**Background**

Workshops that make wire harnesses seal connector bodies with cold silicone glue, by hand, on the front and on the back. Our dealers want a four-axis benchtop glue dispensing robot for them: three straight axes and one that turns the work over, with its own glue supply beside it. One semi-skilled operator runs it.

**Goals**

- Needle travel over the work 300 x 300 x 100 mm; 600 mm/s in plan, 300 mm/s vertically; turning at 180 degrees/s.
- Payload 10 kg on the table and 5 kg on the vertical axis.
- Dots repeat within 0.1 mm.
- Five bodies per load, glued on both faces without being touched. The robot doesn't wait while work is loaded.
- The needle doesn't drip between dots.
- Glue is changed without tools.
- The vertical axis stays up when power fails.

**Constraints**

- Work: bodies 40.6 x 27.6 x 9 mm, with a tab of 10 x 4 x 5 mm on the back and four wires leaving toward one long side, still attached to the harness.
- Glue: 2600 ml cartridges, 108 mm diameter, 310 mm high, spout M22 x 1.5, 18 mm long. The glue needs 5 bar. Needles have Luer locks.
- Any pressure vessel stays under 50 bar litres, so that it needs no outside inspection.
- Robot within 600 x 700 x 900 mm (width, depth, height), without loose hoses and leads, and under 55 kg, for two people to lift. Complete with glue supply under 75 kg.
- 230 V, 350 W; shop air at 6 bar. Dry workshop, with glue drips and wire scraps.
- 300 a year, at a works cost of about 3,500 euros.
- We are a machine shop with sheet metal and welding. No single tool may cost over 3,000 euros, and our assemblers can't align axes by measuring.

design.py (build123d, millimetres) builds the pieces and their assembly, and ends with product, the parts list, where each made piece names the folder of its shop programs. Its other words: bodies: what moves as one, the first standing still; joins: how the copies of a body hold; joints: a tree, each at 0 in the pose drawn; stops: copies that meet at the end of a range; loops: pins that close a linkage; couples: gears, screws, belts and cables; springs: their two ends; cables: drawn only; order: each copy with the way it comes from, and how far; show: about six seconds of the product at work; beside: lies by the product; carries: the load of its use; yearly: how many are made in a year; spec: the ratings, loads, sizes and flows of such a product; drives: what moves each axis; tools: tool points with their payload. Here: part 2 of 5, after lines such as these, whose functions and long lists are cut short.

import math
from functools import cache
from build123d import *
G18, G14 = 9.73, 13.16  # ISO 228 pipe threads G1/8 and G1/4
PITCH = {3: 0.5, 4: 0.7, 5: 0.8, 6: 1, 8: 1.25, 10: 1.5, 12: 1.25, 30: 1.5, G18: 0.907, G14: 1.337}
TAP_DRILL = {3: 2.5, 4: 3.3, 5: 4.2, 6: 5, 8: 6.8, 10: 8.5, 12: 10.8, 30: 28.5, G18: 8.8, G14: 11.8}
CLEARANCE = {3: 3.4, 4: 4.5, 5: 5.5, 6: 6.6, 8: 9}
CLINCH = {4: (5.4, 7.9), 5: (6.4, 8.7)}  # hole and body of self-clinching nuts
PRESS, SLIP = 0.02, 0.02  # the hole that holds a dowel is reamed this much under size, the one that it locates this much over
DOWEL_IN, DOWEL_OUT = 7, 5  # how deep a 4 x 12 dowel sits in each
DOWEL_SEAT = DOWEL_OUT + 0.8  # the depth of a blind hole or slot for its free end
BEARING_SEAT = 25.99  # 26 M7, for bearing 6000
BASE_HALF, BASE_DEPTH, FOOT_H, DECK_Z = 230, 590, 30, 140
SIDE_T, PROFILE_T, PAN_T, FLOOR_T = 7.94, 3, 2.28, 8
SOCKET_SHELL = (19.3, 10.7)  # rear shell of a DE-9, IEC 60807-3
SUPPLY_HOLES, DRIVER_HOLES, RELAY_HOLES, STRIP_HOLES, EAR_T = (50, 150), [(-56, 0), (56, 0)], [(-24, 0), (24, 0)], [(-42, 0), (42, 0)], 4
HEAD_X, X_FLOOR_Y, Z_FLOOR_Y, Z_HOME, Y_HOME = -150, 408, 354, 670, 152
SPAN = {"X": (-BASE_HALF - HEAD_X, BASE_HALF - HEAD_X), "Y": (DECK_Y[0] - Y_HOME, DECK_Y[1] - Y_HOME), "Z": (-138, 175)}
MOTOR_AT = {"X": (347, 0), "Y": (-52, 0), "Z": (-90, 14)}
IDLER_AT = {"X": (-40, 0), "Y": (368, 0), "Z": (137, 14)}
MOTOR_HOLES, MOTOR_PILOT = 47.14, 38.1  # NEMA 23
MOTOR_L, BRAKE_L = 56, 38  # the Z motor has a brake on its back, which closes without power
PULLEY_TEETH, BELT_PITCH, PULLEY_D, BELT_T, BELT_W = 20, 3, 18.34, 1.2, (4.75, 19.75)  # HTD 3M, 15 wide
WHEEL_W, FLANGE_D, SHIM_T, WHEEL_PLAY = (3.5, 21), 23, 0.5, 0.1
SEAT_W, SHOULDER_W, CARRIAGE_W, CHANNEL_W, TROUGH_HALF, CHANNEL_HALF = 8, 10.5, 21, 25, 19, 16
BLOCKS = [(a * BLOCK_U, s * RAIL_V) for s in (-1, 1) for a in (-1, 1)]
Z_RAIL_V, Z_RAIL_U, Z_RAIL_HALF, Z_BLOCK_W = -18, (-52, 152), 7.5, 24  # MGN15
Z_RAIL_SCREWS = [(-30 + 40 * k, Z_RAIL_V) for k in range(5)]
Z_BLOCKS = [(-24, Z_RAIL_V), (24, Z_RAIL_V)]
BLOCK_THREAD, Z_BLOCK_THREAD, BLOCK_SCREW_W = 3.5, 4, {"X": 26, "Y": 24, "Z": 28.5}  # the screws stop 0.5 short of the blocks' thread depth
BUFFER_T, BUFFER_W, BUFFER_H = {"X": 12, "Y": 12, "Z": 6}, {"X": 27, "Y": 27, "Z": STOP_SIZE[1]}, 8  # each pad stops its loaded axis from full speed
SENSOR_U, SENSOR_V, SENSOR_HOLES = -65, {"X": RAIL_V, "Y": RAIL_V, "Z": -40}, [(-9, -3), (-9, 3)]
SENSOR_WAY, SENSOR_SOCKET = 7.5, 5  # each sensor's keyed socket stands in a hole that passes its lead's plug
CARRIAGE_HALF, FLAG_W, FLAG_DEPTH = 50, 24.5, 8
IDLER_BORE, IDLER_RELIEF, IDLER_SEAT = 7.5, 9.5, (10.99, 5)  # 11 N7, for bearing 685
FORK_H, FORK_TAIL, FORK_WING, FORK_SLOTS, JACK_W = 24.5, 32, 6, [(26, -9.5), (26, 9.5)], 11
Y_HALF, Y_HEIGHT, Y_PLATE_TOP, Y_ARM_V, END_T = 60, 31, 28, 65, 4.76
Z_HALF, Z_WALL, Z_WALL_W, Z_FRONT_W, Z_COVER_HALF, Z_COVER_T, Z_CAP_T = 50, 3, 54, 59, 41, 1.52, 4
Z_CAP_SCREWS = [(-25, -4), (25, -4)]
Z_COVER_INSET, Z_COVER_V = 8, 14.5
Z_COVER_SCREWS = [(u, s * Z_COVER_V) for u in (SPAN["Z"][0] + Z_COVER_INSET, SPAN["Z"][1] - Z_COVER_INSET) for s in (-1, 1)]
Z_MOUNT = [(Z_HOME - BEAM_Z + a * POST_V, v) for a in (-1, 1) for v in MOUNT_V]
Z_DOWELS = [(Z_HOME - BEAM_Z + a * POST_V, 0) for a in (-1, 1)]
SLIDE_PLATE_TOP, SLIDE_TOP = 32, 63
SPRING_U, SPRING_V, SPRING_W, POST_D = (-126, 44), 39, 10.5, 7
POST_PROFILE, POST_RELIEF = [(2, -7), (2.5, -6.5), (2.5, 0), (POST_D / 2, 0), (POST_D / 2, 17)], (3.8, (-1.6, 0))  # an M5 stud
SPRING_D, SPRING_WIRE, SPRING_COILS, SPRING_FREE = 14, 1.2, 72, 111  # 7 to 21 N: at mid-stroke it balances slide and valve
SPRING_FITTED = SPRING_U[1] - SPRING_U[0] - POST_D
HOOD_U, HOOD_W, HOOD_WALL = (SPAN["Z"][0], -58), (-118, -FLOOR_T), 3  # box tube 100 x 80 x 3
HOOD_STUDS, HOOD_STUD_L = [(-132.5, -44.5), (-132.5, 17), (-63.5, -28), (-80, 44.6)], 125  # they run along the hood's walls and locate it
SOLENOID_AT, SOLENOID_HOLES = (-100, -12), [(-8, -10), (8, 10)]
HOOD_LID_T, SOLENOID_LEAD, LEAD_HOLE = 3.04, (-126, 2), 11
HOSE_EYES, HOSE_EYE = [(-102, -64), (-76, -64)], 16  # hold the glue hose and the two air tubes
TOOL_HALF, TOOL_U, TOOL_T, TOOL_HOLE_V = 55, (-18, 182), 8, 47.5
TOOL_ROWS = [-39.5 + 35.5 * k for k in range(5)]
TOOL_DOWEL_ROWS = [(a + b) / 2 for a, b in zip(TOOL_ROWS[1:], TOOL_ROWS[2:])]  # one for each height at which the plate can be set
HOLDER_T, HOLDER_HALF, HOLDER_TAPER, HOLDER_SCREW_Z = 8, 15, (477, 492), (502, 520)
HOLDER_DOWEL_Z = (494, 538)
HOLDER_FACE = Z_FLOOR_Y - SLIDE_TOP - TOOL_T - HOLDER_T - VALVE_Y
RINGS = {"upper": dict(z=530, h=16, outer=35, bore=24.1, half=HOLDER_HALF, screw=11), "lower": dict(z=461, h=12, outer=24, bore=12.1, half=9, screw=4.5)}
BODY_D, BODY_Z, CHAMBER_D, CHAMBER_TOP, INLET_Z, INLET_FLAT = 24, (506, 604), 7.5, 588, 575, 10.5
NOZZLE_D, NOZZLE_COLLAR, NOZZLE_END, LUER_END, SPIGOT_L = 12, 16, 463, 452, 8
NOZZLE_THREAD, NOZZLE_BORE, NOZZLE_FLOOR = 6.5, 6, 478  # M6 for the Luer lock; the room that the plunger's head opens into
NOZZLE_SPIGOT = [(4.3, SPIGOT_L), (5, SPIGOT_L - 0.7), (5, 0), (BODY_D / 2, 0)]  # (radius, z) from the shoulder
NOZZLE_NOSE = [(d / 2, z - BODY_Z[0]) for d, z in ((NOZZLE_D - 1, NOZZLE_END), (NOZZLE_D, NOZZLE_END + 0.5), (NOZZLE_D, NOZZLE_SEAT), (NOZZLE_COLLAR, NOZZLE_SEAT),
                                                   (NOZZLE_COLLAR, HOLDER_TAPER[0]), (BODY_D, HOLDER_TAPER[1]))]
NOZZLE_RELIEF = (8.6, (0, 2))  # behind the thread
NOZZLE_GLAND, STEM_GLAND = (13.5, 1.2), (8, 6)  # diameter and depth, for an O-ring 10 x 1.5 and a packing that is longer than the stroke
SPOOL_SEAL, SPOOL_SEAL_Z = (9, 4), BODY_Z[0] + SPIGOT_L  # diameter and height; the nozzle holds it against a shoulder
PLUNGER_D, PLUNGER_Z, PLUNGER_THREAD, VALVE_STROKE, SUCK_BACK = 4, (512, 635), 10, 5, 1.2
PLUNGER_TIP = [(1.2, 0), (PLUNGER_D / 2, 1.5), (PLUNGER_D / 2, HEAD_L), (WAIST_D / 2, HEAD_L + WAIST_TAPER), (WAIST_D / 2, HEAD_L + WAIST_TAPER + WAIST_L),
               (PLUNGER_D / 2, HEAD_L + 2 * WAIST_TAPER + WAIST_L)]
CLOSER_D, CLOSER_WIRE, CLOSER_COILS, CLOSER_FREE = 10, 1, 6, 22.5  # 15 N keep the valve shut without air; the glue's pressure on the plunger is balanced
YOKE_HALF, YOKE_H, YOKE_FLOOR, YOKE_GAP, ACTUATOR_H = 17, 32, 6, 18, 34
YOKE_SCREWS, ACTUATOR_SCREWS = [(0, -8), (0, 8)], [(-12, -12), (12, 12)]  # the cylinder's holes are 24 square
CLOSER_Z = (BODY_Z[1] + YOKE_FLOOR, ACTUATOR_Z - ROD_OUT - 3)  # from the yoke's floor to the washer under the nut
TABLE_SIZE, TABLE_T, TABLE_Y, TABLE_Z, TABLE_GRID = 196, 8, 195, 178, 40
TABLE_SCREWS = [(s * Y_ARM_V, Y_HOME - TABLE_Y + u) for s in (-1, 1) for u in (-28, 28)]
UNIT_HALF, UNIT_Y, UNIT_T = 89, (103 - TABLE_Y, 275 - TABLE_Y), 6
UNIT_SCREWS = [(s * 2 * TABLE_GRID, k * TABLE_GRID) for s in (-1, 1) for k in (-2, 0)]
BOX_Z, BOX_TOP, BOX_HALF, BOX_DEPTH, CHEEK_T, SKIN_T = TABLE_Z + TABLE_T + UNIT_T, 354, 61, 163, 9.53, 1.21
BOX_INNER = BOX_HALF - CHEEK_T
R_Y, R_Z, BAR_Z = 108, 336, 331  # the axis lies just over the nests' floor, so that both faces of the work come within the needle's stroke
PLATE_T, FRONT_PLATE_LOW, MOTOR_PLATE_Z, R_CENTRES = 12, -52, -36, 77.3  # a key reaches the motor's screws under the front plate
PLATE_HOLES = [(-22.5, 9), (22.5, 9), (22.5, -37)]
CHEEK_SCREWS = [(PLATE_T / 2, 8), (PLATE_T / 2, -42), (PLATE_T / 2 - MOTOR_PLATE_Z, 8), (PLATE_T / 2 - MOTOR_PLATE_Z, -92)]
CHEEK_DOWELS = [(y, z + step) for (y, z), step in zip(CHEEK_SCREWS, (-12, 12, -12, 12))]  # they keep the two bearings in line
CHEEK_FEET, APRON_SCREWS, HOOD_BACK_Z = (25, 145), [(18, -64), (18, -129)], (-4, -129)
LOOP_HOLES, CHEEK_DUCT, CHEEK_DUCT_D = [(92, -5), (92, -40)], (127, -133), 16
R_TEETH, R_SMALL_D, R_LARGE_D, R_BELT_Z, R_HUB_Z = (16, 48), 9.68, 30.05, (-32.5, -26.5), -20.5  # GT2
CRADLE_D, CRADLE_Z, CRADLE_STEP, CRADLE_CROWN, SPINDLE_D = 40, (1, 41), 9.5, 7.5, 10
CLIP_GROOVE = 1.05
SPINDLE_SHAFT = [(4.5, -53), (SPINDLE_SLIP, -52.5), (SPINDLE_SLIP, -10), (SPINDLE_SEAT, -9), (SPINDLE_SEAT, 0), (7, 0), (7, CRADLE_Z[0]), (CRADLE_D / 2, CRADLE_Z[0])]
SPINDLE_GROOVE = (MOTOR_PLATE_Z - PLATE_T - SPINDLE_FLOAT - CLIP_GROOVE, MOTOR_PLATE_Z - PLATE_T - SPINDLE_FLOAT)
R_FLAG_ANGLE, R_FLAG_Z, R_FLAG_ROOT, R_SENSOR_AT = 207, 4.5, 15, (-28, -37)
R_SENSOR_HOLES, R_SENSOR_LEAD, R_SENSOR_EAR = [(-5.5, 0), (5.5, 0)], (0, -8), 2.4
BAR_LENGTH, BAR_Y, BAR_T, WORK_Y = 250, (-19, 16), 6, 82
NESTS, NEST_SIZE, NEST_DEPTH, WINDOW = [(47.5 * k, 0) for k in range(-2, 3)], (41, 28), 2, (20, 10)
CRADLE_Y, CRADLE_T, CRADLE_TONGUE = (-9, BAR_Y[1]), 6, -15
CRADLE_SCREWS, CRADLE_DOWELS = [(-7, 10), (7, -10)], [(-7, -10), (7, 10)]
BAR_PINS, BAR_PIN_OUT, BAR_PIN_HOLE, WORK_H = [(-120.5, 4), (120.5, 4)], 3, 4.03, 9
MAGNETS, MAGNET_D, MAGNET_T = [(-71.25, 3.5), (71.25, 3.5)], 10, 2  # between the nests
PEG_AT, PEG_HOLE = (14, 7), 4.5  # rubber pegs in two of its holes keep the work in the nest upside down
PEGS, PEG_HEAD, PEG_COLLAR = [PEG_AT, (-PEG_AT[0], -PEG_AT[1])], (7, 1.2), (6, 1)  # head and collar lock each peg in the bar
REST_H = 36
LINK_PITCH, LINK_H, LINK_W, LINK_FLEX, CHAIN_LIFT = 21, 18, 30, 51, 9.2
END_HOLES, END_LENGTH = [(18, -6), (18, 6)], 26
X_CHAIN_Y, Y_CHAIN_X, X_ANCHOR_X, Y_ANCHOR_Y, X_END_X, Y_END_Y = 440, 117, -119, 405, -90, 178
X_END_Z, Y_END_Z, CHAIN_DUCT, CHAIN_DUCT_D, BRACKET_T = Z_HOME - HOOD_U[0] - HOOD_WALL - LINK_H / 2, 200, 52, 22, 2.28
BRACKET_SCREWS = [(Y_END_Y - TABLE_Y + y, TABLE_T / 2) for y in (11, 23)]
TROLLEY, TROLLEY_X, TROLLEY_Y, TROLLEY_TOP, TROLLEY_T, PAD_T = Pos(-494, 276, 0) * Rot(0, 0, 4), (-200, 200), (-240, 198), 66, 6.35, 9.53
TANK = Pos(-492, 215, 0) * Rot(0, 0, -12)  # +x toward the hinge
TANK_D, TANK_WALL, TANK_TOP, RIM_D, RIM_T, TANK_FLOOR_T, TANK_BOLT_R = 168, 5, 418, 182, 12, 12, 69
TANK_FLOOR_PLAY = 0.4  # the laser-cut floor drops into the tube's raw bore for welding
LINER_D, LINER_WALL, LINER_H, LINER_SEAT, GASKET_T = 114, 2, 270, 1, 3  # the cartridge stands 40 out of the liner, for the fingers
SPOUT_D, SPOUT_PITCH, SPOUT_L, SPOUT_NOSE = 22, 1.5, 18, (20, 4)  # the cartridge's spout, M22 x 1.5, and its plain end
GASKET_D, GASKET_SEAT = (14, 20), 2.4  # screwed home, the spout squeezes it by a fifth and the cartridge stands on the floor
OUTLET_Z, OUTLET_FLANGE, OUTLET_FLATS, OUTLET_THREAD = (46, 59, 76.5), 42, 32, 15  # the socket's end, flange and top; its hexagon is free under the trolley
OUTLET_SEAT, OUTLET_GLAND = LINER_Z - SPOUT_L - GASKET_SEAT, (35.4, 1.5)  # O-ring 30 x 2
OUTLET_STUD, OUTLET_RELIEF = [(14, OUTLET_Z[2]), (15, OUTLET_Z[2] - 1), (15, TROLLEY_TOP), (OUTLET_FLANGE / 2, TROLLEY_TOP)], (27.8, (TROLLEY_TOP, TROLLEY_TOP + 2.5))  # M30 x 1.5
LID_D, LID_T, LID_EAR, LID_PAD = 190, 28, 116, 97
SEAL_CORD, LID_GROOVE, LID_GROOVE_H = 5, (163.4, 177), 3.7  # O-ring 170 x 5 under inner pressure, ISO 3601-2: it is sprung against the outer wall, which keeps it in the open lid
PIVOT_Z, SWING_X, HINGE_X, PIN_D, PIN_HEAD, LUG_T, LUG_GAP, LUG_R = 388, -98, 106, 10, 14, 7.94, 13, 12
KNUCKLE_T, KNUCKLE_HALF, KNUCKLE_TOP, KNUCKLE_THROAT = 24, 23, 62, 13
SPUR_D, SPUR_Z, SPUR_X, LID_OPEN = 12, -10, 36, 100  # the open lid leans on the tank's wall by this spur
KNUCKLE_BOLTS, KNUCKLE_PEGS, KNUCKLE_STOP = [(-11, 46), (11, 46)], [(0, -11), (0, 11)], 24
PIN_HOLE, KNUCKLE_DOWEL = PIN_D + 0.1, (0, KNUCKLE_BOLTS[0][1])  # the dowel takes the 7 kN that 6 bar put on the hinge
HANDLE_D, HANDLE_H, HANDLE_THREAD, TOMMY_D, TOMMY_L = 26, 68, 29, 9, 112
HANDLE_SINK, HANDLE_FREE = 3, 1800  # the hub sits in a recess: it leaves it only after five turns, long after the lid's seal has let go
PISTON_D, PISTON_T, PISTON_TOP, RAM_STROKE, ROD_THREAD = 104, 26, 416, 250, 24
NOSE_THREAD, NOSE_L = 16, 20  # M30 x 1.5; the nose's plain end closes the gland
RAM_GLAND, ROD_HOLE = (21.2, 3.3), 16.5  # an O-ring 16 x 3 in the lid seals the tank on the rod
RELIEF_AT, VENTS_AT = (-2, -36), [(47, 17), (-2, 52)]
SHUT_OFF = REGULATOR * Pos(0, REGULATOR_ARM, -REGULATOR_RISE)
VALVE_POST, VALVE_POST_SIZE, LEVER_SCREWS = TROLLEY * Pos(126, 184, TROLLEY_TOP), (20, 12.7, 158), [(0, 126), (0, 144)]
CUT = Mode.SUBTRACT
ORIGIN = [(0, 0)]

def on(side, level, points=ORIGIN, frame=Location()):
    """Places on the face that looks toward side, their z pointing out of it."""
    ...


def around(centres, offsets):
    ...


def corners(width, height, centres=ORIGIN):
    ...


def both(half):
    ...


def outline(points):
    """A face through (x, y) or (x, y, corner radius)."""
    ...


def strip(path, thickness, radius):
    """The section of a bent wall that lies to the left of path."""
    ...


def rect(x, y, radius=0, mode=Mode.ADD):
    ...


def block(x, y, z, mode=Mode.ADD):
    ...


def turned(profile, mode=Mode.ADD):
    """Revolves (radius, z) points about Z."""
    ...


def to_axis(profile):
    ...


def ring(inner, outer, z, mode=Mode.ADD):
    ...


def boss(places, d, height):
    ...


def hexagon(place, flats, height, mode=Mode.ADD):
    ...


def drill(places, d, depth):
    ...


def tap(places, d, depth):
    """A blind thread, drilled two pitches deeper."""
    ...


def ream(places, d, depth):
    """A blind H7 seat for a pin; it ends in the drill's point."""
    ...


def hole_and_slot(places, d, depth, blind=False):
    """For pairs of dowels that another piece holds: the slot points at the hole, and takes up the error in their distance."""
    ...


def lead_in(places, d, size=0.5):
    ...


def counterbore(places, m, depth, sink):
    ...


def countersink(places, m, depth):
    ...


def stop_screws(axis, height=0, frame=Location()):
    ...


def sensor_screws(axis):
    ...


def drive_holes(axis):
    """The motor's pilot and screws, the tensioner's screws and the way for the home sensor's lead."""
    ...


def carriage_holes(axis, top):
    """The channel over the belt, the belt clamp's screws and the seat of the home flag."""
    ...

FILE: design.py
def make_y_carriage():
    top = TABLE_Z - DECK_Z
    with BuildPart() as p:
        with BuildSketch(Plane.YZ):  # the arms dip under the cover's edges
            rect((0, 51.5), (CARRIAGE_W, Y_PLATE_TOP))
            rect((44.5, Y_ARM_V + 4), (15, CARRIAGE_W))
            rect((Y_ARM_V - 4, Y_ARM_V + 4), (15, top))
            mirror(about=Plane.YZ)
        extrude(amount=CARRIAGE_HALF, both=True)
        carriage_holes("Y", Y_PLATE_TOP)
        counterbore(on("+z", Y_PLATE_TOP, corners(20, 20, BLOCKS)), 3, Y_PLATE_TOP - CARRIAGE_W, Y_PLATE_TOP - BLOCK_SCREW_W["Y"])
        tap(on("+z", top, [(y + TABLE_Y - Y_HOME, x) for x, y in TABLE_SCREWS]), 4, 10)
    return p.part


def make_table():
    with BuildPart() as p:
        with BuildSketch():
            RectangleRounded(TABLE_SIZE, TABLE_SIZE, 2)
            with GridLocations(TABLE_GRID, TABLE_GRID, 5, 5):
                Circle(2.5, mode=CUT)  # M5 fixture grid
        extrude(amount=TABLE_T)
        counterbore(on("+z", TABLE_T, TABLE_SCREWS), 4, TABLE_T, 4.5)
        tap(on("+x", TABLE_SIZE / 2, BRACKET_SCREWS), 3, 8)
    return p.part


def make_chain_bracket():
    top = Y_END_Z + LINK_H / 2 + BRACKET_T - TABLE_Z
    with BuildPart() as p:
        with BuildSketch(Plane.XZ.offset(-5)):
            add(strip([(Y_CHAIN_X + LINK_W / 2 - TABLE_SIZE / 2, top), (0, top), (0, 0)], BRACKET_T, BRACKET_T))
        extrude(amount=-24)
        drill(on("-x", 0, [(y + TABLE_Y - Y_END_Y, z) for y, z in BRACKET_SCREWS]), CLEARANCE[3], BRACKET_T)
        drill(on("+z", top, [(Y_CHAIN_X - TABLE_SIZE / 2 + x, y) for y, x in END_HOLES]), CLEARANCE[3], BRACKET_T)
    return p.part


# ---------------------------------------------------------------- Z axis
def z_housing_section():
    with BuildSketch() as s:
        rect(both(Z_HALF), (-FLOOR_T, Z_WALL_W), 1)
        rect(both(Z_HALF - Z_WALL), (0, Z_WALL_W), mode=CUT)
        rect((Z_WALL - Z_HALF, -4), (0, SEAT_W))
        rect((Z_RAIL_V + Z_RAIL_HALF, -4), (0, SHOULDER_W))
    return s.sketch


def make_z_housing():
    with BuildPart() as p:
        extrude(Plane.YZ.offset(SPAN["Z"][0]) * z_housing_section(), SPAN["Z"][1] - SPAN["Z"][0], (1, 0, 0))
        drive_holes("Z")
        tap(on("+z", SEAT_W, Z_RAIL_SCREWS + sensor_screws("Z")), 3, 6)
        tap(stop_screws("Z"), 4, 8.5)
        counterbore(on("+z", SEAT_W, Z_MOUNT), 4, SEAT_W + FLOOR_T, SEAT_W)
        tap(on("-z", -FLOOR_T, HOOD_STUDS), 4, FLOOR_T + 0.5)
        hole_and_slot(on("+z", 0, Z_DOWELS), 4, FLOOR_T)
        drill(on("+z", 0, [(SPRING_U[0], SPRING_V)]), 5, FLOOR_T)
        tap(on("-x", SPAN["Z"][0], Z_CAP_SCREWS) + on("+x", SPAN["Z"][1], Z_CAP_SCREWS), 4, 9.5)
    return p.part


def make_z_cap():
    """Closes either end of the housing; its hole takes the jack screw at the lower end."""
    with BuildPart() as p:
        with BuildSketch(Plane.YZ):
            add(outline([(-Z_HALF, -FLOOR_T, 1), (Z_HALF, -FLOOR_T, 1), (Z_HALF, Z_WALL_W, 1), (35, Z_FRONT_W), (-35, Z_FRONT_W), (-Z_HALF, Z_WALL_W, 1)]))
        extrude(amount=Z_CAP_T)
        block((-12, 0), both(22), (Z_FRONT_W - Z_COVER_T - 7, Z_FRONT_W - Z_COVER_T))
        drill(on("+z", Z_FRONT_W - Z_COVER_T, [(-Z_COVER_INSET, v) for v in both(Z_COVER_V)]), 3, 7)
        countersink(on("+x", Z_CAP_T, Z_CAP_SCREWS), 4, Z_CAP_T)
        drill(on("+x", Z_CAP_T, [(IDLER_AT["Z"][1], JACK_W)]), CLEARANCE[4], Z_CAP_T)
    return p.part


def make_z_cover():
    with BuildPart() as p:
        with BuildSketch(Plane.YZ.offset(SPAN["Z"][0] + 0.3)):
            add(strip([(Z_COVER_HALF, -2.2), (35, 0), (-35, 0), (-Z_COVER_HALF, -2.2)], Z_COVER_T, Z_COVER_T))
        extrude(amount=SPAN["Z"][1] - SPAN["Z"][0] - 0.6)
        drill(on("+z", 0, Z_COVER_SCREWS), CLEARANCE[3], Z_COVER_T)
    return p.part


def make_z_slide():
    with BuildPart() as p:
        with BuildSketch(Plane.YZ):  # two webs reach out through the slots beside the cover
            rect((0, 45.2), (CARRIAGE_W, SLIDE_PLATE_TOP))
            rect((Z_COVER_HALF + 1, 45.2), (CARRIAGE_W, SLIDE_TOP))
            rect((Z_COVER_HALF + 1, TOOL_HALF - 1), (Z_WALL_W + 1, SLIDE_TOP))
            mirror(about=Plane.YZ)
        extrude(amount=CARRIAGE_HALF, both=True)
        block(both(CARRIAGE_HALF), (Z_RAIL_V - 16.5, Z_RAIL_V + 16.5), (CARRIAGE_W, Z_BLOCK_W), CUT)
        carriage_holes("Z", SLIDE_PLATE_TOP)
        counterbore(on("+z", SLIDE_PLATE_TOP, corners(20, 25, Z_BLOCKS)), 3, 10, SLIDE_PLATE_TOP - BLOCK_SCREW_W["Z"])
        drill(on("-z", CARRIAGE_W, [(SPRING_U[1], SPRING_V)]), 5, SLIDE_PLATE_TOP - CARRIAGE_W)
        drill(on("+z", SLIDE_TOP, [(u, v) for u in TOOL_ROWS[:3] for v in both(TOOL_HOLE_V)]), 4, SLIDE_TOP - Z_WALL_W)
        drill(on("+z", SLIDE_TOP, [(TOOL_DOWEL_ROWS[0], v) for v in both(TOOL_HOLE_V)]), 4 - PRESS, SLIDE_TOP - Z_WALL_W)
    return p.part


def make_motor_hood():
    chain_w = Z_FLOOR_Y - X_CHAIN_Y
    with BuildPart() as p:
        with BuildSketch(Plane.XY.offset(HOOD_W[0])):
            rect(HOOD_U, both(Z_HALF), 2)
            rect((HOOD_U[0] + HOOD_WALL, HOOD_U[1] - HOOD_WALL), both(Z_HALF - HOOD_WALL), mode=CUT)
        extrude(amount=HOOD_W[1] - HOOD_W[0])
        with BuildSketch(Plane.XZ.offset(-Z_HALF)):  # the chain comes in here
            rect((HOOD_U[0] + HOOD_WALL, HOOD_U[0] + HOOD_WALL + LINK_H + 2), (HOOD_W[0] - 10, chain_w + LINK_W / 2 + 4), 3.5)
        extrude(amount=HOOD_WALL, mode=CUT)
        drill(on("-x", HOOD_U[0], [(X_END_X - HEAD_X - u, chain_w + w) for u, w in END_HOLES]), CLEARANCE[3], HOOD_WALL)
    return p.part


def make_hood_lid():
    with BuildPart() as p:
        with BuildSketch():
            rect(HOOD_U, both(Z_HALF), 2)
            rect((HOSE_EYES[0][0] - 14, HOSE_EYES[1][0] + 14), (HOSE_EYES[0][1] - 14, 0), 10)
            with Locations((-76, 0)), GridLocations(0, 9, 1, 9):
                SlotOverall(12, 4, mode=CUT)
        extrude(amount=HOOD_LID_T)
        drill(on("-z", 0, HOOD_STUDS), CLEARANCE[4], HOOD_LID_T)
        drill(on("-z", 0, around([SOLENOID_AT], SOLENOID_HOLES)), 3, HOOD_LID_T)
        drill(on("-z", 0, [SOLENOID_LEAD]), LEAD_HOLE, HOOD_LID_T)
        drill(on("-z", 0, HOSE_EYES), HOSE_EYE, HOOD_LID_T)
    return p.part


def make_spring_post():
    with BuildPart() as p:
        turned(to_axis(POST_PROFILE))
        ring(5, POST_D, (SPRING_W - 1, SPRING_W + 1), CUT)  # groove for the hook
        ring(POST_RELIEF[0], POST_D, POST_RELIEF[1], CUT)
        drill(on("+x", POST_D / 2, [(0, 14.3)]), 2.5, POST_D)  # for the bar that tightens it
    return p.part


def make_balance_spring():
    with BuildPart() as p:
        ring(SPRING_D - 2 * SPRING_WIRE, SPRING_D, (0, SPRING_FITTED))
    return p.part


# ---------------------------------------------------------------- tool plate and valve
def make_tool_plate():
    with BuildPart() as p:
        with BuildSketch():
            rect(TOOL_U, both(TOOL_HALF), 2)
        extrude(amount=TOOL_T)
        counterbore(on("+z", TOOL_T, [(u, v) for u in TOOL_ROWS[1:] for v in both(TOOL_HOLE_V)]), 4, TOOL_T, 3.8)
        drill(on("+z", TOOL_T, [(Z_HOME - z, 0) for z in HOLDER_SCREW_Z]), 4, TOOL_T)
        drill(on("+z", TOOL_T, [(Z_HOME - z, 0) for z in HOLDER_DOWEL_Z]), 4 - PRESS, TOOL_T)
        hole_and_slot(on("-z", 0, [(u, v) for u in TOOL_DOWEL_ROWS for v in both(TOOL_HOLE_V)]), 4, DOWEL_SEAT, blind=True)
    return p.part


def ring_screws(name):
    r = RINGS[name]
    return [(x, r["z"] + r["h"] / 2) for x in both(r["screw"])]


def make_holder_bar():
    low, high, neck = RINGS["lower"]["z"], RINGS["upper"]["z"] + RINGS["upper"]["h"], RINGS["lower"]["half"]
    with BuildPart() as p:
        with BuildSketch(Plane.XZ):
            add(outline([(0, low), (neck, low), (neck, HOLDER_TAPER[0], 8), (HOLDER_HALF, HOLDER_TAPER[1], 8), (HOLDER_HALF, high), (0, high)]))
            mirror(about=Plane.YZ)
        extrude(amount=HOLDER_T, dir=(0, 1, 0))
        counterbore(on("-y", 0, [(0, z) for z in HOLDER_SCREW_Z]), 4, HOLDER_T, 3.8)
        countersink(on("+y", HOLDER_T, ring_screws("upper") + ring_screws("lower")), 3, HOLDER_T)
        hole_and_slot(on("+y", HOLDER_T, [(0, z) for z in HOLDER_DOWEL_Z]), 4, DOWEL_SEAT, blind=True)
    return p.part


def make_holder_ring(name):
    r = RINGS[name]
    with BuildPart() as p:
        with BuildSketch() as s:
            Circle(r["outer"] / 2)
            rect(both(r["half"]), (0, HOLDER_FACE))
            fillet(s.vertices().filter_by_position(Axis.Y, 1, HOLDER_FACE - 1), 8)
        extrude(amount=r["h"])
        drill(on("-z", 0), r["bore"], r["h"])
        lead_in(on("+z", r["h"]), r["bore"])
        tap(on("+y", HOLDER_FACE, [(x, r["h"] / 2) for x in both(r["screw"])]), 3, 9)
        drill(on("-y", -r["outer"] / 2, [(0, r["h"] / 2)]), 4, r["outer"] / 2)
    return p.part


def make_valve_body():
    length, inlet = BODY_Z[1] - BODY_Z[0], INLET_Z - BODY_Z[0]
    with BuildPart() as p:
        boss(on("+z", 0), BODY_D, length)
        chamfer(p.edges().filter_by(GeomType.CIRCLE), 0.5)
        drill(on("-z", 0), CHAMBER_D, CHAMBER_TOP - BODY_Z[0])
        turned([(0, CHAMBER_TOP - BODY_Z[0]), (CHAMBER_D / 2, CHAMBER_TOP - BODY_Z[0]), (0, CHAMBER_TOP - BODY_Z[0] + 0.3 * CHAMBER_D)], CUT)
        drill(on("-z", 0), SPOOL_SEAL[0], SPIGOT_L + SPOOL_SEAL[1])
        drill(on("-z", 0), 10, SPIGOT_L + 1)  # M10 x 1
        drill(on("-z", 0), *NOZZLE_GLAND)
        drill(on("+z", length), PLUNGER_D + 0.1, 20)
        drill(on("+z", length), *STEM_GLAND)
        tap(on("+z", length, YOKE_SCREWS), 3, 7)
        block((-BODY_D, -INLET_FLAT), both(BODY_D), (inlet - 8, inlet + 8), CUT)
        drill(on("-x", -INLET_FLAT, [(0, inlet)]), 8, INLET_FLAT - 2)  # M8 x 1
        drill(on("-x", -INLET_FLAT, [(0, inlet)]), 7, INLET_FLAT)
    return p.part


def make_nozzle():
    end, r = NOZZLE_END - BODY_Z[0], TAP_DRILL[6] / 2
    floor, room = end + NOZZLE_THREAD + 2 * PITCH[6], NOZZLE_FLOOR - BODY_Z[0]
    with BuildPart() as p:
        turned([(0, SPIGOT_L), *NOZZLE_SPIGOT, *NOZZLE_NOSE[::-1], (0, end)])
        ring(NOZZLE_RELIEF[0], 11, NOZZLE_RELIEF[1], CUT)
        turned([(0, SPIGOT_L), (NOZZLE_BORE / 2, SPIGOT_L), (NOZZLE_BORE / 2, room), (0, room - 0.3 * NOZZLE_BORE)], CUT)
        drill(on("+z", 0), 2, -end)
        tap(on("-z", end), 6, NOZZLE_THREAD)
        turned([(0, floor), (r, floor), (0, floor + 0.6 * r)], CUT)
    return p.part


def make_plunger():
    length, r = PLUNGER_Z[1] - PLUNGER_Z[0], PLUNGER_D / 2
    with BuildPart() as p:
        turned([(0, 0), *PLUNGER_TIP, (r, length - 0.5), (r - 0.5, length), (0, length)])
    return p.part


def make_valve_spring():
    with BuildPart() as p:
        ring(CLOSER_D - 2 * CLOSER_WIRE, CLOSER_D, (0, CLOSER_Z[1] - CLOSER_Z[0]))
    return p.part


def make_valve_yoke():
    with BuildPart() as p:
        with BuildSketch():
            RectangleRounded(2 * YOKE_HALF, 2 * YOKE_HALF, 2)
        extrude(amount=YOKE_H)
        block(both(YOKE_GAP / 2), both(YOKE_HALF), (YOKE_FLOOR, YOKE_H), CUT)
        drill(on("-z", 0), PLUNGER_D + 0.3, YOKE_FLOOR)
        drill(on("-z", 0, YOKE_SCREWS), CLEARANCE[3], YOKE_FLOOR)
        tap(on("+z", YOKE_H, ACTUATOR_SCREWS), 3, 7)
    return p.part


# ---------------------------------------------------------------- turn-over unit
def cheek_feet():
    return [(x, R_Y - TABLE_Y + y) for x in both(BOX_HALF - CHEEK_T / 2) for y in CHEEK_FEET]


def make_unit_base():
    with BuildPart() as p:
        with BuildSketch():
            rect(both(UNIT_HALF), UNIT_Y, 2)
        extrude(amount=UNIT_T)
        countersink(on("+z", UNIT_T, UNIT_SCREWS), 5, UNIT_T)
        countersink(on("-z", 0, cheek_feet()), 4, UNIT_T)
    return p.part


def make_cheek(side):
    low, top = BOX_Z - R_Z, BOX_TOP - R_Z
    with BuildPart() as p:
        with BuildSketch(Plane.YZ):
            add(outline([(5.5, low), (BOX_DEPTH, low), (BOX_DEPTH, top - SKIN_T, 2), (PLATE_T, top - SKIN_T), (PLATE_T, top), (0, top), (0, FRONT_PLATE_LOW), (5.5, FRONT_PLATE_LOW)]))
        extrude(amount=CHEEK_T / 2, both=True)
        outer = ("+x" if side > 0 else "-x", side * CHEEK_T / 2)
        countersink(on(*outer, CHEEK_SCREWS), 4, CHEEK_T)
        hole_and_slot(on(*outer, CHEEK_DOWELS), 4, CHEEK_T)
        drill(on(*outer, [CHEEK_DUCT] if side > 0 else LOOP_HOLES), CHEEK_DUCT_D if side > 0 else LEAD_HOLE, CHEEK_T)
        tap(on("-z", low, [(0, y) for y in CHEEK_FEET]), 4, 8)
        tap(on("+y", BOX_DEPTH, [(0, z) for z in HOOD_BACK_Z]), 3, 8)
        drill(on(*outer, APRON_SCREWS), 3, CHEEK_T)
    return p.part


def plate_edges(holes, z=0):
    """Holes of the cheeks, on both edges of a plate whose front lies at z on the fourth axis."""
    edge = [(height, -y - z) for y, height in holes]
    return on("+x", BOX_INNER, edge) + on("-x", -BOX_INNER, edge)


def make_bearing_plate():
    with BuildPart() as p:
        block(both(BOX_INNER), (FRONT_PLATE_LOW, BOX_TOP - R_Z), (-PLATE_T, 0))
        drill(on("+z", 0), 22, PLATE_T)
        drill(on("+z", 0), BEARING_SEAT, 8)
        lead_in(on("+z", 0), BEARING_SEAT)
        tap(plate_edges(CHEEK_SCREWS[:2]), 4, 12)
        ream(plate_edges(CHEEK_DOWELS[:2]), 4 - PRESS, DOWEL_IN + 1)
        tap(on("+z", 0, around([R_SENSOR_AT], R_SENSOR_HOLES) + PLATE_HOLES), 3, 7)
        drill(on("+z", 0, around([R_SENSOR_AT], [R_SENSOR_LEAD])), SENSOR_WAY, PLATE_T)
    return p.part


def make_motor_plate():
    with BuildPart() as p:
        with BuildSketch():
            rect(both(BOX_INNER), (-R_CENTRES - 26, BOX_TOP - R_Z - SKIN_T - 0.3))
            with Locations((0, -R_CENTRES)):  # NEMA 17, in slots that tension the belt
                SlotCenterToCenter(2, 22.2, rotation=90, mode=CUT)
                with Locations(corners(31, 31)):
                    SlotCenterToCenter(2, 3.5, rotation=90, mode=CUT)
        extrude(amount=-PLATE_T)
        drill(on("+z", 0), 22, PLATE_T)
        drill(on("-z", -PLATE_T), BEARING_SEAT, 8)
        lead_in(on("-z", -PLATE_T), BEARING_SEAT)
        tap(plate_edges(CHEEK_SCREWS[2:], MOTOR_PLATE_Z), 4, 12)
        ream(plate_edges(CHEEK_DOWELS[2:], MOTOR_PLATE_Z), 4 - PRESS, DOWEL_IN + 1)
    return p.part


def make_spindle():
    """The fourth axis: a shaft whose head is cut down to a seat for the cradle."""
    work, seat = R_Y - WORK_Y, BAR_Z - CRADLE_T - R_Z
    with BuildPart() as p:
        turned([(0, SPINDLE_SHAFT[0][1]), *SPINDLE_SHAFT, (CRADLE_D / 2, CRADLE_Z[1] - 0.5), (CRADLE_D / 2 - 0.5, CRADLE_Z[1]), (0, CRADLE_Z[1])])
        ring(8, SPINDLE_D + 1, SPINDLE_GROOVE, CUT)  # DIN 6799 8
        block(both(CRADLE_D), (CRADLE_CROWN, CRADLE_D), CRADLE_Z, CUT)
        block(both(CRADLE_D), (seat, CRADLE_D), (CRADLE_STEP, CRADLE_Z[1]), CUT)
        block(both(SPINDLE_D), (SPINDLE_D / 2 - 0.5, SPINDLE_D), (R_HUB_Z - 4, R_HUB_Z + 4), CUT)  # flat for the pulley's set screw
        with BuildSketch(Plane.XZ):
            with Locations((0, work)):
                SlotOverall(*WINDOW)
        extrude(amount=CRADLE_D, mode=CUT)
        drill(on("+y", seat, [(x, work - y) for x, y in CRADLE_DOWELS]), 4 - PRESS, CRADLE_D / 2)
        drill(on("+y", seat, [(x, work - y) for x, y in CRADLE_SCREWS]), 3, CRADLE_D / 2)
        ream(on("+x", CRADLE_D / 2, [(0, R_FLAG_Z)], Rot(0, 0, R_FLAG_ANGLE)), 3 - PRESS, CRADLE_D / 2 - R_FLAG_ROOT + 1)
    return p.part


def make_bar_cradle():
    with BuildPart() as p:
        with BuildSketch():
            add(outline([(0, CRADLE_Y[1]), (0, CRADLE_TONGUE), (12, CRADLE_TONGUE, 8), (24, CRADLE_Y[0], 8), (BAR_LENGTH / 2, CRADLE_Y[0], 1), (BAR_LENGTH / 2, CRADLE_Y[1], 1)]))
            mirror(about=Plane.YZ)
            with Locations(NESTS):
                SlotOverall(*WINDOW, mode=CUT)
        extrude(amount=-CRADLE_T)
        countersink(on("+z", 0, CRADLE_SCREWS), 3, CRADLE_T)
        hole_and_slot(on("+z", 0, CRADLE_DOWELS), 4, CRADLE_T)
        drill(on("+z", 0, BAR_PINS), 4 - PRESS, CRADLE_T)
        drill(on("+z", 0, MAGNETS), MAGNET_D + 0.1, MAGNET_T)
    return p.part

def make_fixture_bar():
    with BuildPart() as p:
        with BuildSketch():
            rect(both(BAR_LENGTH / 2), BAR_Y, 1)
            with Locations(NESTS):
                SlotOverall(*WINDOW, mode=CUT)  # the needle reaches the terminals' backs through these
            with Locations(BAR_PINS[1]):
                SlotCenterToCenter(1, BAR_PIN_HOLE, mode=CUT)
        extrude(amount=BAR_T)
        with BuildSketch(Plane.XY.offset(BAR_T)):
            with Locations(NESTS):
                RectangleRounded(*NEST_SIZE, 5)
        extrude(amount=-NEST_DEPTH, mode=CUT)
        drill(on("-z", 0, BAR_PINS[:1]), BAR_PIN_HOLE, BAR_T)
        lead_in(on("-z", 0, BAR_PINS[:1]), BAR_PIN_HOLE)
        drill(on("-z", 0, MAGNETS), MAGNET_D + 0.1, MAGNET_T)
        drill(on("-z", 0, around(NESTS, PEGS)), PEG_HOLE, BAR_T)
        drill(on("-z", 0, around(NESTS, PEGS)), PEG_HEAD[0] + 0.2, PEG_HEAD[1])
        drill(on("+z", BAR_T - NEST_DEPTH, around(NESTS, PEGS)), PEG_COLLAR[0] + 0.2, PEG_COLLAR[1])
    return p.part


def make_bar_rest():
    with BuildPart() as p:
        block(both(BAR_LENGTH / 2), BAR_Y, (-REST_H, 0))
        block(both(BAR_LENGTH / 2), both(5), (-3, 0), CUT)
    return p.part


def make_unit_hood():
    top, back = BOX_TOP - R_Z, BOX_DEPTH + SKIN_T
    with BuildPart() as p:
        with BuildSketch(Plane.YZ):
            add(strip([(back, BOX_Z - R_Z + 1), (back, top), (PLATE_T + 2, top)], SKIN_T, SKIN_T))
        extrude(amount=BOX_HALF, both=True)
        drill(on("+y", back, [(x, z) for x in both(BOX_HALF - CHEEK_T / 2) for z in HOOD_BACK_Z]), CLEARANCE[3], SKIN_T)
    return p.part


def make_unit_apron():
    half = BOX_HALF + SKIN_T
    with BuildPart() as p:
        with BuildSketch(Plane.XY.offset(BOX_Z - R_Z + 0.5)):
            add(strip([(-half, 24), (-half, 3), (half, 3), (half, 24)], SKIN_T, SKIN_T))
        extrude(amount=R_Z + FRONT_PLATE_LOW - BOX_Z - 1)
        drill(on("+x", half, APRON_SCREWS) + on("-x", -half, APRON_SCREWS), CLEARANCE[3], SKIN_T)
    return p.part


# ---------------------------------------------------------------- ram tank and trolley
def tank_bolts():
    return [(TANK_BOLT_R, 0), (0, TANK_BOLT_R), (-TANK_BOLT_R, 0), (0, -TANK_BOLT_R)]


def make_trolley_plate():
    tank = TROLLEY.inverse() * TANK
    with BuildPart() as p:
        with BuildSketch():
            rect(TROLLEY_X, TROLLEY_Y, 3)
        extrude(amount=TROLLEY_T)
        drill(on("-z", 0, tank_bolts(), tank), CLEARANCE[5], TROLLEY_T)
        drill(on("-z", 0, ORIGIN, tank), OUTLET_FLANGE + 4, TROLLEY_T)
    return p.part


def make_castor_pad():
    with BuildPart() as p:
        ring(8, 34, (0, PAD_T))
    return p.part


def make_valve_post():
    with BuildPart() as p:
        block(both(VALVE_POST_SIZE[0] / 2), (0, VALVE_POST_SIZE[1]), (0, VALVE_POST_SIZE[2]))
        drill(on("-y", 0, LEVER_SCREWS), 4, VALVE_POST_SIZE[1])
    return p.part


def make_tank_shell():
    with BuildPart() as p:
        ring(TANK_D - 2 * TANK_WALL, TANK_D, (0, TANK_TOP - RIM_T - TROLLEY_TOP))
    return p.part


def make_tank_rim():
    with BuildPart() as p:
        ring(TANK_D - 2 * TANK_WALL - 1.5, RIM_D, (0, RIM_T))
    return p.part


def make_tank_floor():
    with BuildPart() as p:
        ring(30, TANK_D - 2 * TANK_WALL - TANK_FLOOR_PLAY, (0, TANK_FLOOR_T))  # M30 x 1.5 for the socket
        drill(on("+z", TANK_FLOOR_T), LINER_D + 0.4, LINER_SEAT)
        drill(on("-z", 0), *OUTLET_GLAND)
        tap(on("-z", 0, tank_bolts()), 5, 7)
    return p.part


def make_outlet_socket():
    """The cartridge's spout screws into its top, the hose elbow into its lower end; no glue touches the tank."""
    end, flange, top = OUTLET_Z
    with BuildPart() as p:
        turned(to_axis([*OUTLET_STUD, (OUTLET_FLANGE / 2, flange)]))
        hexagon(Pos(0, 0, end), OUTLET_FLATS, flange - end)
        ring(OUTLET_RELIEF[0], 31, OUTLET_RELIEF[1], CUT)
        drill(on("+z", top), SPOUT_D, OUTLET_THREAD)
        drill(on("+z", top), SPOUT_D - SPOUT_PITCH, top - OUTLET_SEAT)
        drill(on("-z", end), G14, top - end)
    return p.part


def make_lug(reach):
    """Welded to shell and rim, its eye at reach from the tank's axis."""
    root = math.sqrt(TANK_D ** 2 - LUG_GAP ** 2) / 2 - reach
    with BuildPart() as p:
        with BuildSketch(Plane.XZ):
            Circle(LUG_R)
            rect((root, 0), both(LUG_R))
            rect((root, RIM_D / 2 - 1.5 - reach), (0, TANK_TOP - RIM_T - PIVOT_Z))
            Circle(PIN_HOLE / 2, mode=CUT)
        extrude(amount=LUG_T / 2, both=True)
    return p.part


def pin_profile(grip):
    r = PIN_D / 2 - 0.02
    return [(r - 0.5, grip + 4), (r, grip + 3.5), (r, 0), (PIN_HEAD / 2, 0)]


def make_pivot_pin(grip):
    with BuildPart() as p:
        turned(to_axis([*pin_profile(grip), (PIN_HEAD / 2, -3)]))
        ring(8, PIN_D, (grip, grip + CLIP_GROOVE), CUT)  # DIN 6799 8
    return p.part


def make_liner():
    with BuildPart() as p:
        ring(LINER_D - 2 * LINER_WALL, LINER_D, (0, LINER_H))
    return p.part


def make_outlet_gasket():
    with BuildPart() as p:
        ring(*GASKET_D, (0, GASKET_T))
    return p.part


def make_tank_lid():
    feed = (TANK.inverse() * SHUT_OFF).position
    with BuildPart() as p:
        with BuildSketch() as s:
            Circle(LID_D / 2)
            rect((-LID_EAR, 0), both(20), 10)
            add(outline([(0, -60), (70, -60), (LID_PAD, -KNUCKLE_HALF), (LID_PAD, KNUCKLE_HALF), (70, 60), (0, 60)]))
            fillet([v for v in s.vertices() if abs(math.hypot(v.X, v.Y) - LID_D / 2) < 0.01], 9)
            with Locations((SWING_X - 15, 0)):
                SlotCenterToCenter(32, 12, mode=CUT)
        extrude(amount=LID_T)
        ring(*LID_GROOVE, (0, LID_GROOVE_H), CUT)  # O-ring 170 x 5
        drill(on("+z", LID_T, [(SWING_X, 0)]), HANDLE_D + 0.6, HANDLE_SINK)
        for d, depth in ((30, NOSE_THREAD + 1), (TAP_DRILL[30], NOSE_L), (RAM_GLAND[0], NOSE_L + RAM_GLAND[1]), (ROD_HOLE, LID_T)):
            drill(on("+z", LID_T), d, depth)
        ports = on("+z", LID_T, [RELIEF_AT, *VENTS_AT, (feed.X, feed.Y)])
        drill(ports, G18, 10)
        drill(ports, TAP_DRILL[G18], LID_T)
        tap(on("+x", LID_PAD, [(y, PIVOT_Z + z - TANK_TOP) for y, z in KNUCKLE_BOLTS]), 8, 18)
        ream(on("+x", LID_PAD, [(0, PIVOT_Z + KNUCKLE_DOWEL[1] - TANK_TOP)]), 8 - PRESS, 11)
    return p.part


def make_hinge_block():
    back = LID_PAD - HINGE_X
    with BuildPart() as p:
        with BuildSketch(Plane.YZ.offset(back)):
            rect(both(KNUCKLE_HALF), (-LUG_R, KNUCKLE_TOP), 2)
            with Locations([(y, 0) for y in both((LUG_GAP + LUG_T) / 2)]):
                SlotCenterToCenter(2 * KNUCKLE_THROAT, LUG_T + 1, rotation=90, mode=CUT)
            rect(both(SPUR_D / 2), (-LUG_R, SPUR_Z), mode=CUT)
            with Locations((0, SPUR_Z)):
                Circle(SPUR_D / 2)
        extrude(amount=KNUCKLE_T)
        boss(on("+x", back + KNUCKLE_T, [(0, SPUR_Z)]), SPUR_D, SPUR_X - back - KNUCKLE_T)
        chamfer(p.edges().group_by(Axis.X)[-1], 1)
        drill(on("-y", -KNUCKLE_HALF), PIN_HOLE, 2 * KNUCKLE_HALF)
        drill(on("-x", back, KNUCKLE_BOLTS), CLEARANCE[8], KNUCKLE_T)
        drill(on("-x", back, [(0, KNUCKLE_STOP)]), 6, KNUCKLE_T)
        ream(on("-x", back, [KNUCKLE_DOWEL]), 8, 11)
        ream(on("+z", KNUCKLE_TOP, KNUCKLE_PEGS), 4 - PRESS, 5)
    return p.part


def make_handle_hub():
    with BuildPart() as p:
        boss(on("+z", 0), HANDLE_D, HANDLE_H)
        chamfer(p.edges().filter_by(GeomType.CIRCLE), 1)
        tap(on("-z", 0), 10, HANDLE_THREAD)
    return p.part


def make_handle_bar():
    with BuildPart() as p:
        Cylinder(TOMMY_D / 2, TOMMY_L)
        chamfer(p.edges().filter_by(GeomType.CIRCLE), 1)
    return p.part


def make_ram_piston():
    with BuildPart() as p:
        turned([(6, 0), (PISTON_D / 2 - 3, 0), (PISTON_D / 2, 3), (PISTON_D / 2, PISTON_T), (6, PISTON_T)])
    return p.part


# ---------------------------------------------------------------- bought: fasteners, bearings, seals
@cache
def make_screw(name):
    kind, d, length = screw_size(name)
    r = d / 2
    shank = [(0, -length), (r - 0.4, -length), (r, 0.4 - length)]
    with BuildPart() as p:
        if kind == "Cap":
            head, key = {3: (2.75, 2.5), 4: (3.5, 3), 5: (4.25, 4), 6: (5, 5), 8: (6.5, 6)}[d]
            turned([*shank, (r, 0), (head, 0), (head, 0.9 * d), (head - 0.1 * d, d), (0, d)])
            hexagon(Pos(0, 0, 0.45 * d), key, d, CUT)
        elif kind == "Button":
            turned([*shank, (r, 0), (0.95 * d, 0), (0.95 * d, 0.08 * d), (0.8 * d, 0.34 * d, 0.5 * d), (0.4 * d, 0.55 * d), (0, 0.55 * d)])
            hexagon(Pos(0, 0, 0.22 * d), (d + 1) / 2, d, CUT)
        elif kind == "Countersunk":
            turned([*shank, (r, -0.62 * d), (1.12 * d, 0), (0, 0)])
            hexagon(Pos(0, 0, -0.44 * d), (d + 1) / 2, d, CUT)
        else:
            turned([*shank, (r, 0), (0, 0)])
            hexagon(Pos(0, 0, -r), r, d, CUT)
    return p.part


def screw_size(name):
    return name.split()[0], *map(int, name.rpartition("M")[2].split("x"))


def make_nut(d, flats, height):
    with BuildPart() as p:
        hexagon(Location(), flats, height)
        drill(on("-z", 0), d, height)
    return p.part


def make_clinch_nut(d):
    with BuildPart() as p:
        ring(d, CLINCH[d][0], (-0.9, 0))
        ring(d, CLINCH[d][1], (0, 2))
    return p.part


def make_dowel(d, length):
    with BuildPart() as p:
        boss(on("+z", 0), d, length)
        chamfer(p.edges().filter_by(GeomType.CIRCLE), d / 10)
    return p.part


def make_hood_stud():
    with BuildPart() as p:
        boss(on("-z", 0), 4, HOOD_STUD_L)
    return p.part


def make_ring(inner, outer, height):
    with BuildPart() as p:
        ring(inner, outer, (0, height))
    return p.part


def make_magnet():
    with BuildPart() as p:
        boss(on("+z", 0), MAGNET_D, MAGNET_T)
        chamfer(p.edges().filter_by(GeomType.CIRCLE), 0.15)
    return p.part


def make_clip():
    with BuildPart() as p:
        ring(8, 16, (0, 1))
        block((-8, 0), both(3.4), (0, 1), CUT)
    return p.part


def make_o_ring(bore, cord):
    with BuildPart() as p:
        Torus((bore + cord) / 2, cord / 2)
    return p.part


# ---------------------------------------------------------------- bought: guides and drives
def rail_section(half, height):
    return outline([(s * v, w) for s, way in ((1, 1), (-1, -1)) for v, w in [(half, 0), (half, height - 3.5), (half - 1, height - 2.5), (half, height - 1.5), (half, height)][::way]])


def make_rail(half, height, span, holes):
    with BuildPart() as p:
        extrude(Plane.YZ.offset(span[0]) * rail_section(half, height), span[1] - span[0], (1, 0, 0))
        counterbore(on("+z", height, [(u, 0) for u in holes]), 3, height, 4.5)
    return p.part


def make_guide_block(half, height, size, holes, thread):
    length, width, top = size
    with BuildPart() as p:
        block(both(length / 2 - 6), both(width / 2), (3, top))
        block(both(length / 2), both(width / 2 - 0.5), (3, top - 0.5))  # end caps and wipers
        extrude(Plane.YZ * rail_section(half + 0.02, height + 0.02), length, both=True, mode=CUT)
        drill(on("+z", top, corners(*holes)), 3, thread)
    return p.part


def make_stepper_57(brake=False):
    with BuildPart() as p:
        with BuildSketch():
            RectangleRounded(56.4, 56.4, 4)
        extrude(amount=-MOTOR_L)
        with BuildSketch(Plane.XY.offset(-5)):
            with Locations(corners(56.4, 56.4)):
                RectangleRounded(19, 19, 4.5)
        extrude(amount=5 - MOTOR_L, mode=CUT)
        boss(on("+z", 0), MOTOR_PILOT, 1.6)
        block(both(8), (-34, -28), (-54, -44))  # socket
        if brake:
            boss(on("-z", -MOTOR_L), 56, BRAKE_L)
            block(both(4), (-34, -27), (-88, -80))  # the brake's socket
        drill(on("+z", 0, corners(MOTOR_HOLES, MOTOR_HOLES)), 4.5, 5)
        drill(on("+z", 1.6), 8.06, 54 + BRAKE_L * brake)
        drill(on("+z", -10), 33, 34)
    return p.part


def make_stepper_42():
    with BuildPart() as p:
        block(both(21), both(21), (-47, 0))
        chamfer(p.edges().filter_by(Axis.Z), 3)
        boss(on("+z", 0), 22, 2)
        block(both(8), (-27, -21), (-45, -37))  # socket
        drill(on("+z", 0, corners(31, 31)), 3, 5)
        drill(on("+z", 2), 5.06, 46)
        drill(on("+z", -8), 25, 30)
    return p.part


def make_rotor(shaft, core, span, tail=0):
    with BuildPart() as p:
        ring(0, shaft, (span[0] - 5 - tail, 24))
        ring(0, core, span)
        block((shaft / 2 - 0.5, shaft), both(shaft), (3, 24), CUT)
    return p.part


def make_pulley(teeth, d, groove, bore, rim, hub_d, hub, screw, screw_z, flange=0):
    with BuildPart() as p:
        with BuildSketch(Plane.XY.offset(rim[0])):
            Circle(d / 2)
            with PolarLocations(d / 2 - 0.1, teeth):
                Circle(groove / 2, mode=CUT)
        extrude(amount=rim[1] - rim[0])
        ring(0, hub_d, hub)
        if flange:
            boss(on("-z", rim[0]) + on("+z", rim[1]), flange, 1)
        ring(0, bore, both(60), CUT)
        drill(on("+x", hub_d / 2, [(0, screw_z)]), screw, hub_d / 2)
    return p.part


def make_idler():
    low, high = WHEEL_W
    with BuildPart() as p:
        ring(IDLER_BORE, PULLEY_D, WHEEL_W)
        with Locations((0, 0, (low + high) / 2)), PolarLocations(PULLEY_D / 2 - 0.1, PULLEY_TEETH):
            Cylinder(1, high - low, mode=CUT)
        ring(IDLER_BORE, FLANGE_D, (low, low + 1))
        ring(IDLER_BORE, FLANGE_D, (high - 1, high))
        drill(on("-z", low) + on("+z", high), IDLER_RELIEF, IDLER_SEAT[1] + 0.5)
        drill(on("-z", low) + on("+z", high), *IDLER_SEAT)
        lead_in(on("-z", low) + on("+z", high), IDLER_SEAT[0], 0.3)
    return p.part


def make_belt(centres, first, second, thickness, width):
    """The belt's back and cords round two wheels; its teeth are left off."""
    lean = (first - second) / 2 / centres
    with BuildPart() as p:
        for more, mode in ((thickness, Mode.ADD), (0, CUT)):
            with BuildSketch(Plane.XY.offset(width[0])):
                wheels = [(0, first / 2 + more), (centres, second / 2 + more)]
                for x, r in wheels:
                    with Locations((x, 0)):
                        Circle(r)
                add(outline([(x + r * lean, s * r * math.sqrt(1 - lean ** 2)) for s in (-1, 1) for x, r in wheels[::-s]]))
            extrude(amount=width[1] - width[0], mode=mode)
    return p.part


def make_axis_belt(axis):  # an open length whose ends meet in the clamp; it is drawn endless
    return make_belt(math.dist(MOTOR_AT[axis], IDLER_AT[axis]), PULLEY_D, PULLEY_D, BELT_T, BELT_W)


def make_buffer(axis):
    with BuildPart() as p:
        block((-BUFFER_T[axis], 0), both(BUFFER_W[axis] / 2), (-BUFFER_H, 0))
    return p.part


def make_home_sensor():
    with BuildPart() as p:
        block((-13, 4), both(6), (0, 3))
        block((-4, 4), both(6), (0, 19.5))
        block(both(2), both(3), (-SENSOR_SOCKET, 0))
        block((-4, 4), both(2.5), (10, 20), CUT)
        drill(on("-z", 0, SENSOR_HOLES), 3.2, 3)
    return p.part


def make_r_sensor():
    with BuildPart() as p:
        block(both(8.5), both(3.2), (0, R_SENSOR_EAR))
        block(both(2.5), (-3.2, 15), (0, 9))
        block(both(2), (-14, 0), (0, 4))
        block(both(2), (R_SENSOR_LEAD[1] - 3, R_SENSOR_LEAD[1] + 3), (-SENSOR_SOCKET, 0))
        block(both(2.5), (3, 15), (2, 7), CUT)
        drill(on("-z", 0, R_SENSOR_HOLES), 3.2, R_SENSOR_EAR)
    return p.part


def chain_cheeks(x, reach, inner):
    """A pair of side plates round the pivot at x: the inner pair has the pins, the outer pair the holes."""
    y = LINK_W / 2 - (4.2 if inner else 2)
    with BuildSketch(Plane.XZ.offset(y), Plane.XZ.offset(-y - 2), mode=Mode.PRIVATE) as s:
        with Locations((x, 0)):
            Circle(LINK_H / 2)
        rect((x, x + reach), both(LINK_H / 2))
    extrude(s.sketch, 2)
    pivots = on("+y", y + 2, [(x, 0)]) + on("-y", -y - 2, [(x, 0)])
    if inner:
        boss(pivots, 5, 2)
    else:
        drill(pivots, 5.3, 2)


def make_chain_link():
    with BuildPart() as p:
        for s in (-1, 1):
            block((4.6, LINK_PITCH - 4.6), both(10.6), (s * 7, s * LINK_H / 2))
            block((9.5, 11.5), (s * 10.6, s * LINK_W / 2), both(LINK_H / 2))
        chain_cheeks(0, 11.5, True)
        chain_cheeks(LINK_PITCH, -11.5, False)
    return p.part


def make_chain_anchor():
    with BuildPart() as p:
        block((-END_LENGTH, -10), both(LINK_W / 2), (-CHAIN_LIFT, 3 - CHAIN_LIFT))
        block((-END_LENGTH, 2 - END_LENGTH), both(LINK_W / 2), (-4.5, -2.5))  # tie bar
        chain_cheeks(0, -END_LENGTH, False)
        drill(on("-z", -CHAIN_LIFT, [(-x, y) for x, y in END_HOLES]), CLEARANCE[3], 3)
    return p.part


def make_chain_end():
    with BuildPart() as p:
        block((6, END_LENGTH), both(12), (-LINK_H / 2, 3 - LINK_H / 2))
        block((END_LENGTH - 2, END_LENGTH), both(12), (-4.5, -2.5))  # the cables are tied to this bar; the ties are left off
        chain_cheeks(0, END_LENGTH, True)
        block((13.5, 22.5), both(12), (3 - LINK_H / 2, 5 - LINK_H / 2))
        for at in on("+z", 3 - LINK_H / 2, END_HOLES):  # nut pockets
            hexagon(at, 5.7, 2, CUT)
        drill(on("-z", -LINK_H / 2, END_HOLES), CLEARANCE[3], 3)
    return p.part


# ---------------------------------------------------------------- bought: electrics
def make_foot():
    with BuildPart() as p:
        turned([(0, 0), (25, 0, 2), (25, 12, 3), (18, 18), (18, FOOT_H), (4, FOOT_H), (4, FOOT_H + 12), (0, FOOT_H + 12)])
    return p.part


def make_power_supply():
    with BuildPart() as p:
        block(both(57.5), both(107.5), (0, 30))
        block((-50, 50), (-107.5, -92), (20, 30), CUT)  # terminal row
        ring(22, 56, (28, 30), CUT)  # fan opening
        drill(on("-z", 0, corners(*SUPPLY_HOLES)), 4, 3.3)  # its maker allows 3 mm of screw
    return p.part


def make_stepper_driver():
    with BuildPart() as p:
        block(both(59), both(37.75), (0, EAR_T))
        block(both(51), (-37.75, 26), (0, 34))
        block(both(48), (26, 37.75), (0, 22))  # plug-in terminals
        with Locations((0, -10, 34)), GridLocations(8, 0, 11, 1):
            Box(3, 40, 6, mode=CUT)
        drill(on("-z", 0, DRIVER_HOLES), 4.5, EAR_T)
    return p.part


def make_eared_unit(size, holes, ways):  # relay or terminal strip
    with BuildPart() as p:
        block(both(holes[1][0] + 5), both(6), (0, EAR_T))
        block(both(size[0] / 2), both(size[1] / 2), (0, size[2]))
        with Locations((0, 0, size[2] + 1)), GridLocations(size[0] / ways, 0, ways - 1, 1):
            Box(1, size[1], 2)
        drill(on("-z", 0, holes), 4.5, EAR_T)
    return p.part


def make_earth_tag():
    with BuildPart() as p:
        with BuildSketch():
            SlotOverall(30, 9)
        extrude(amount=1)
        drill(on("-z", 0), 4.3, 1)
    return p.part


def make_toothed_washer():
    with BuildPart() as p:
        ring(4.3, 8, (0, 0.5))
        with PolarLocations(4, 8):
            Box(2, 1, 2, mode=CUT)
    return p.part


def make_mains_inlet():
    with BuildPart() as p:
        with BuildSketch():
            RectangleRounded(48, 37, 5)
        extrude(amount=3)
        with BuildSketch():
            RectangleRounded(28.4, 32.4, 3)
        extrude(amount=-45)
        block(both(12), (-4, 12), (-14, 3), CUT)
        drill(on("+z", 3, [(-20, 0), (20, 0)]), 3.4, 3)
    return p.part


def make_fan():
    with BuildPart() as p:
        with BuildSketch():
            RectangleRounded(60, 60, 4)
            Circle(28.5, mode=CUT)
        extrude(amount=15)
        with BuildSketch(Plane.XY.offset(13)):
            Circle(12)
            Rectangle(58, 3)
            Rectangle(3, 58)
        extrude(amount=2)
        drill(on("-z", 0, corners(50, 50)), 3.4, 15)
    return p.part


def make_fan_rotor():
    with BuildPart() as p:
        ring(0, 24, (2, 13))
        with Locations((0, 0, 7)), PolarLocations(18.5, 7):
            Box(17, 12, 1, rotation=(35, 0, 0))
    return p.part


def make_button_body():
    with BuildPart() as p:
        turned([(0, -32), (9.5, -32), (9.5, 0), (11, 0), (11, 1), (9.8, 2), (7.6, 2), (7.6, -4), (0, -4)])
    return p.part


def make_button_cap():
    with BuildPart() as p:
        turned([(0, -2), (7.55, -2), (7.55, 2.4, 0.8), (0, 2.4)])
    return p.part


def make_stop_body():
    with BuildPart() as p:
        turned([(0, -42), (11, -42), (11, 0), (20, 0), (20, 1.5), (13, 1.5), (13, 8), (8, 8), (8, -4), (0, -4)])
    return p.part


def make_stop_mushroom():
    with BuildPart() as p:
        turned([(0, 0), (7.95, 0), (7.95, 12), (15, 12), (15, 22, 5), (6, 24, 20), (0, 24)])
    return p.part


def make_rocker_body():
    with BuildPart() as p:
        block(both(16), both(13), (0, 2))
        with BuildSketch():
            RectangleRounded(27.8, 21.8, 2)
        extrude(amount=-22)
        for s in (-1, 1):  # snap arms
            block((s * 11.5, s * 12.9), both(11), (-14, -0.5), CUT)
            extrude(Plane.XZ * outline([(s * 13.5, -PROFILE_T), (s * 14.5, -PROFILE_T), (s * 13.5, -9)]), 4, both=True)
        block(both(10.5), both(9), (-2, 2), CUT)
    return p.part


def make_rocker():
    with BuildPart() as p:
        extrude(Plane.XZ * outline([(-10.4, -2), (10.4, -2), (10.4, 2.5), (0, 3.5, 20), (-10.4, 7)]), 8.9, both=True)
    return p.part


def make_pendant_socket():
    with BuildPart() as p:
        block(both(15.4), both(6.3), (0, 1))
        with BuildSketch():
            RectangleRounded(16.4, 8, 2)
        extrude(amount=7)
        with BuildSketch():
            RectangleRounded(*SOCKET_SHELL, 2)
        extrude(amount=-7)
        drill(on("+z", 1, [(-12.5, 0), (12.5, 0)]), 3.2, 1)
    return p.part


def make_jack_post():
    with BuildPart() as p:
        hexagon(Location(), 5, 4.8)
        boss(on("-z", 0), 3, 5)
    return p.part
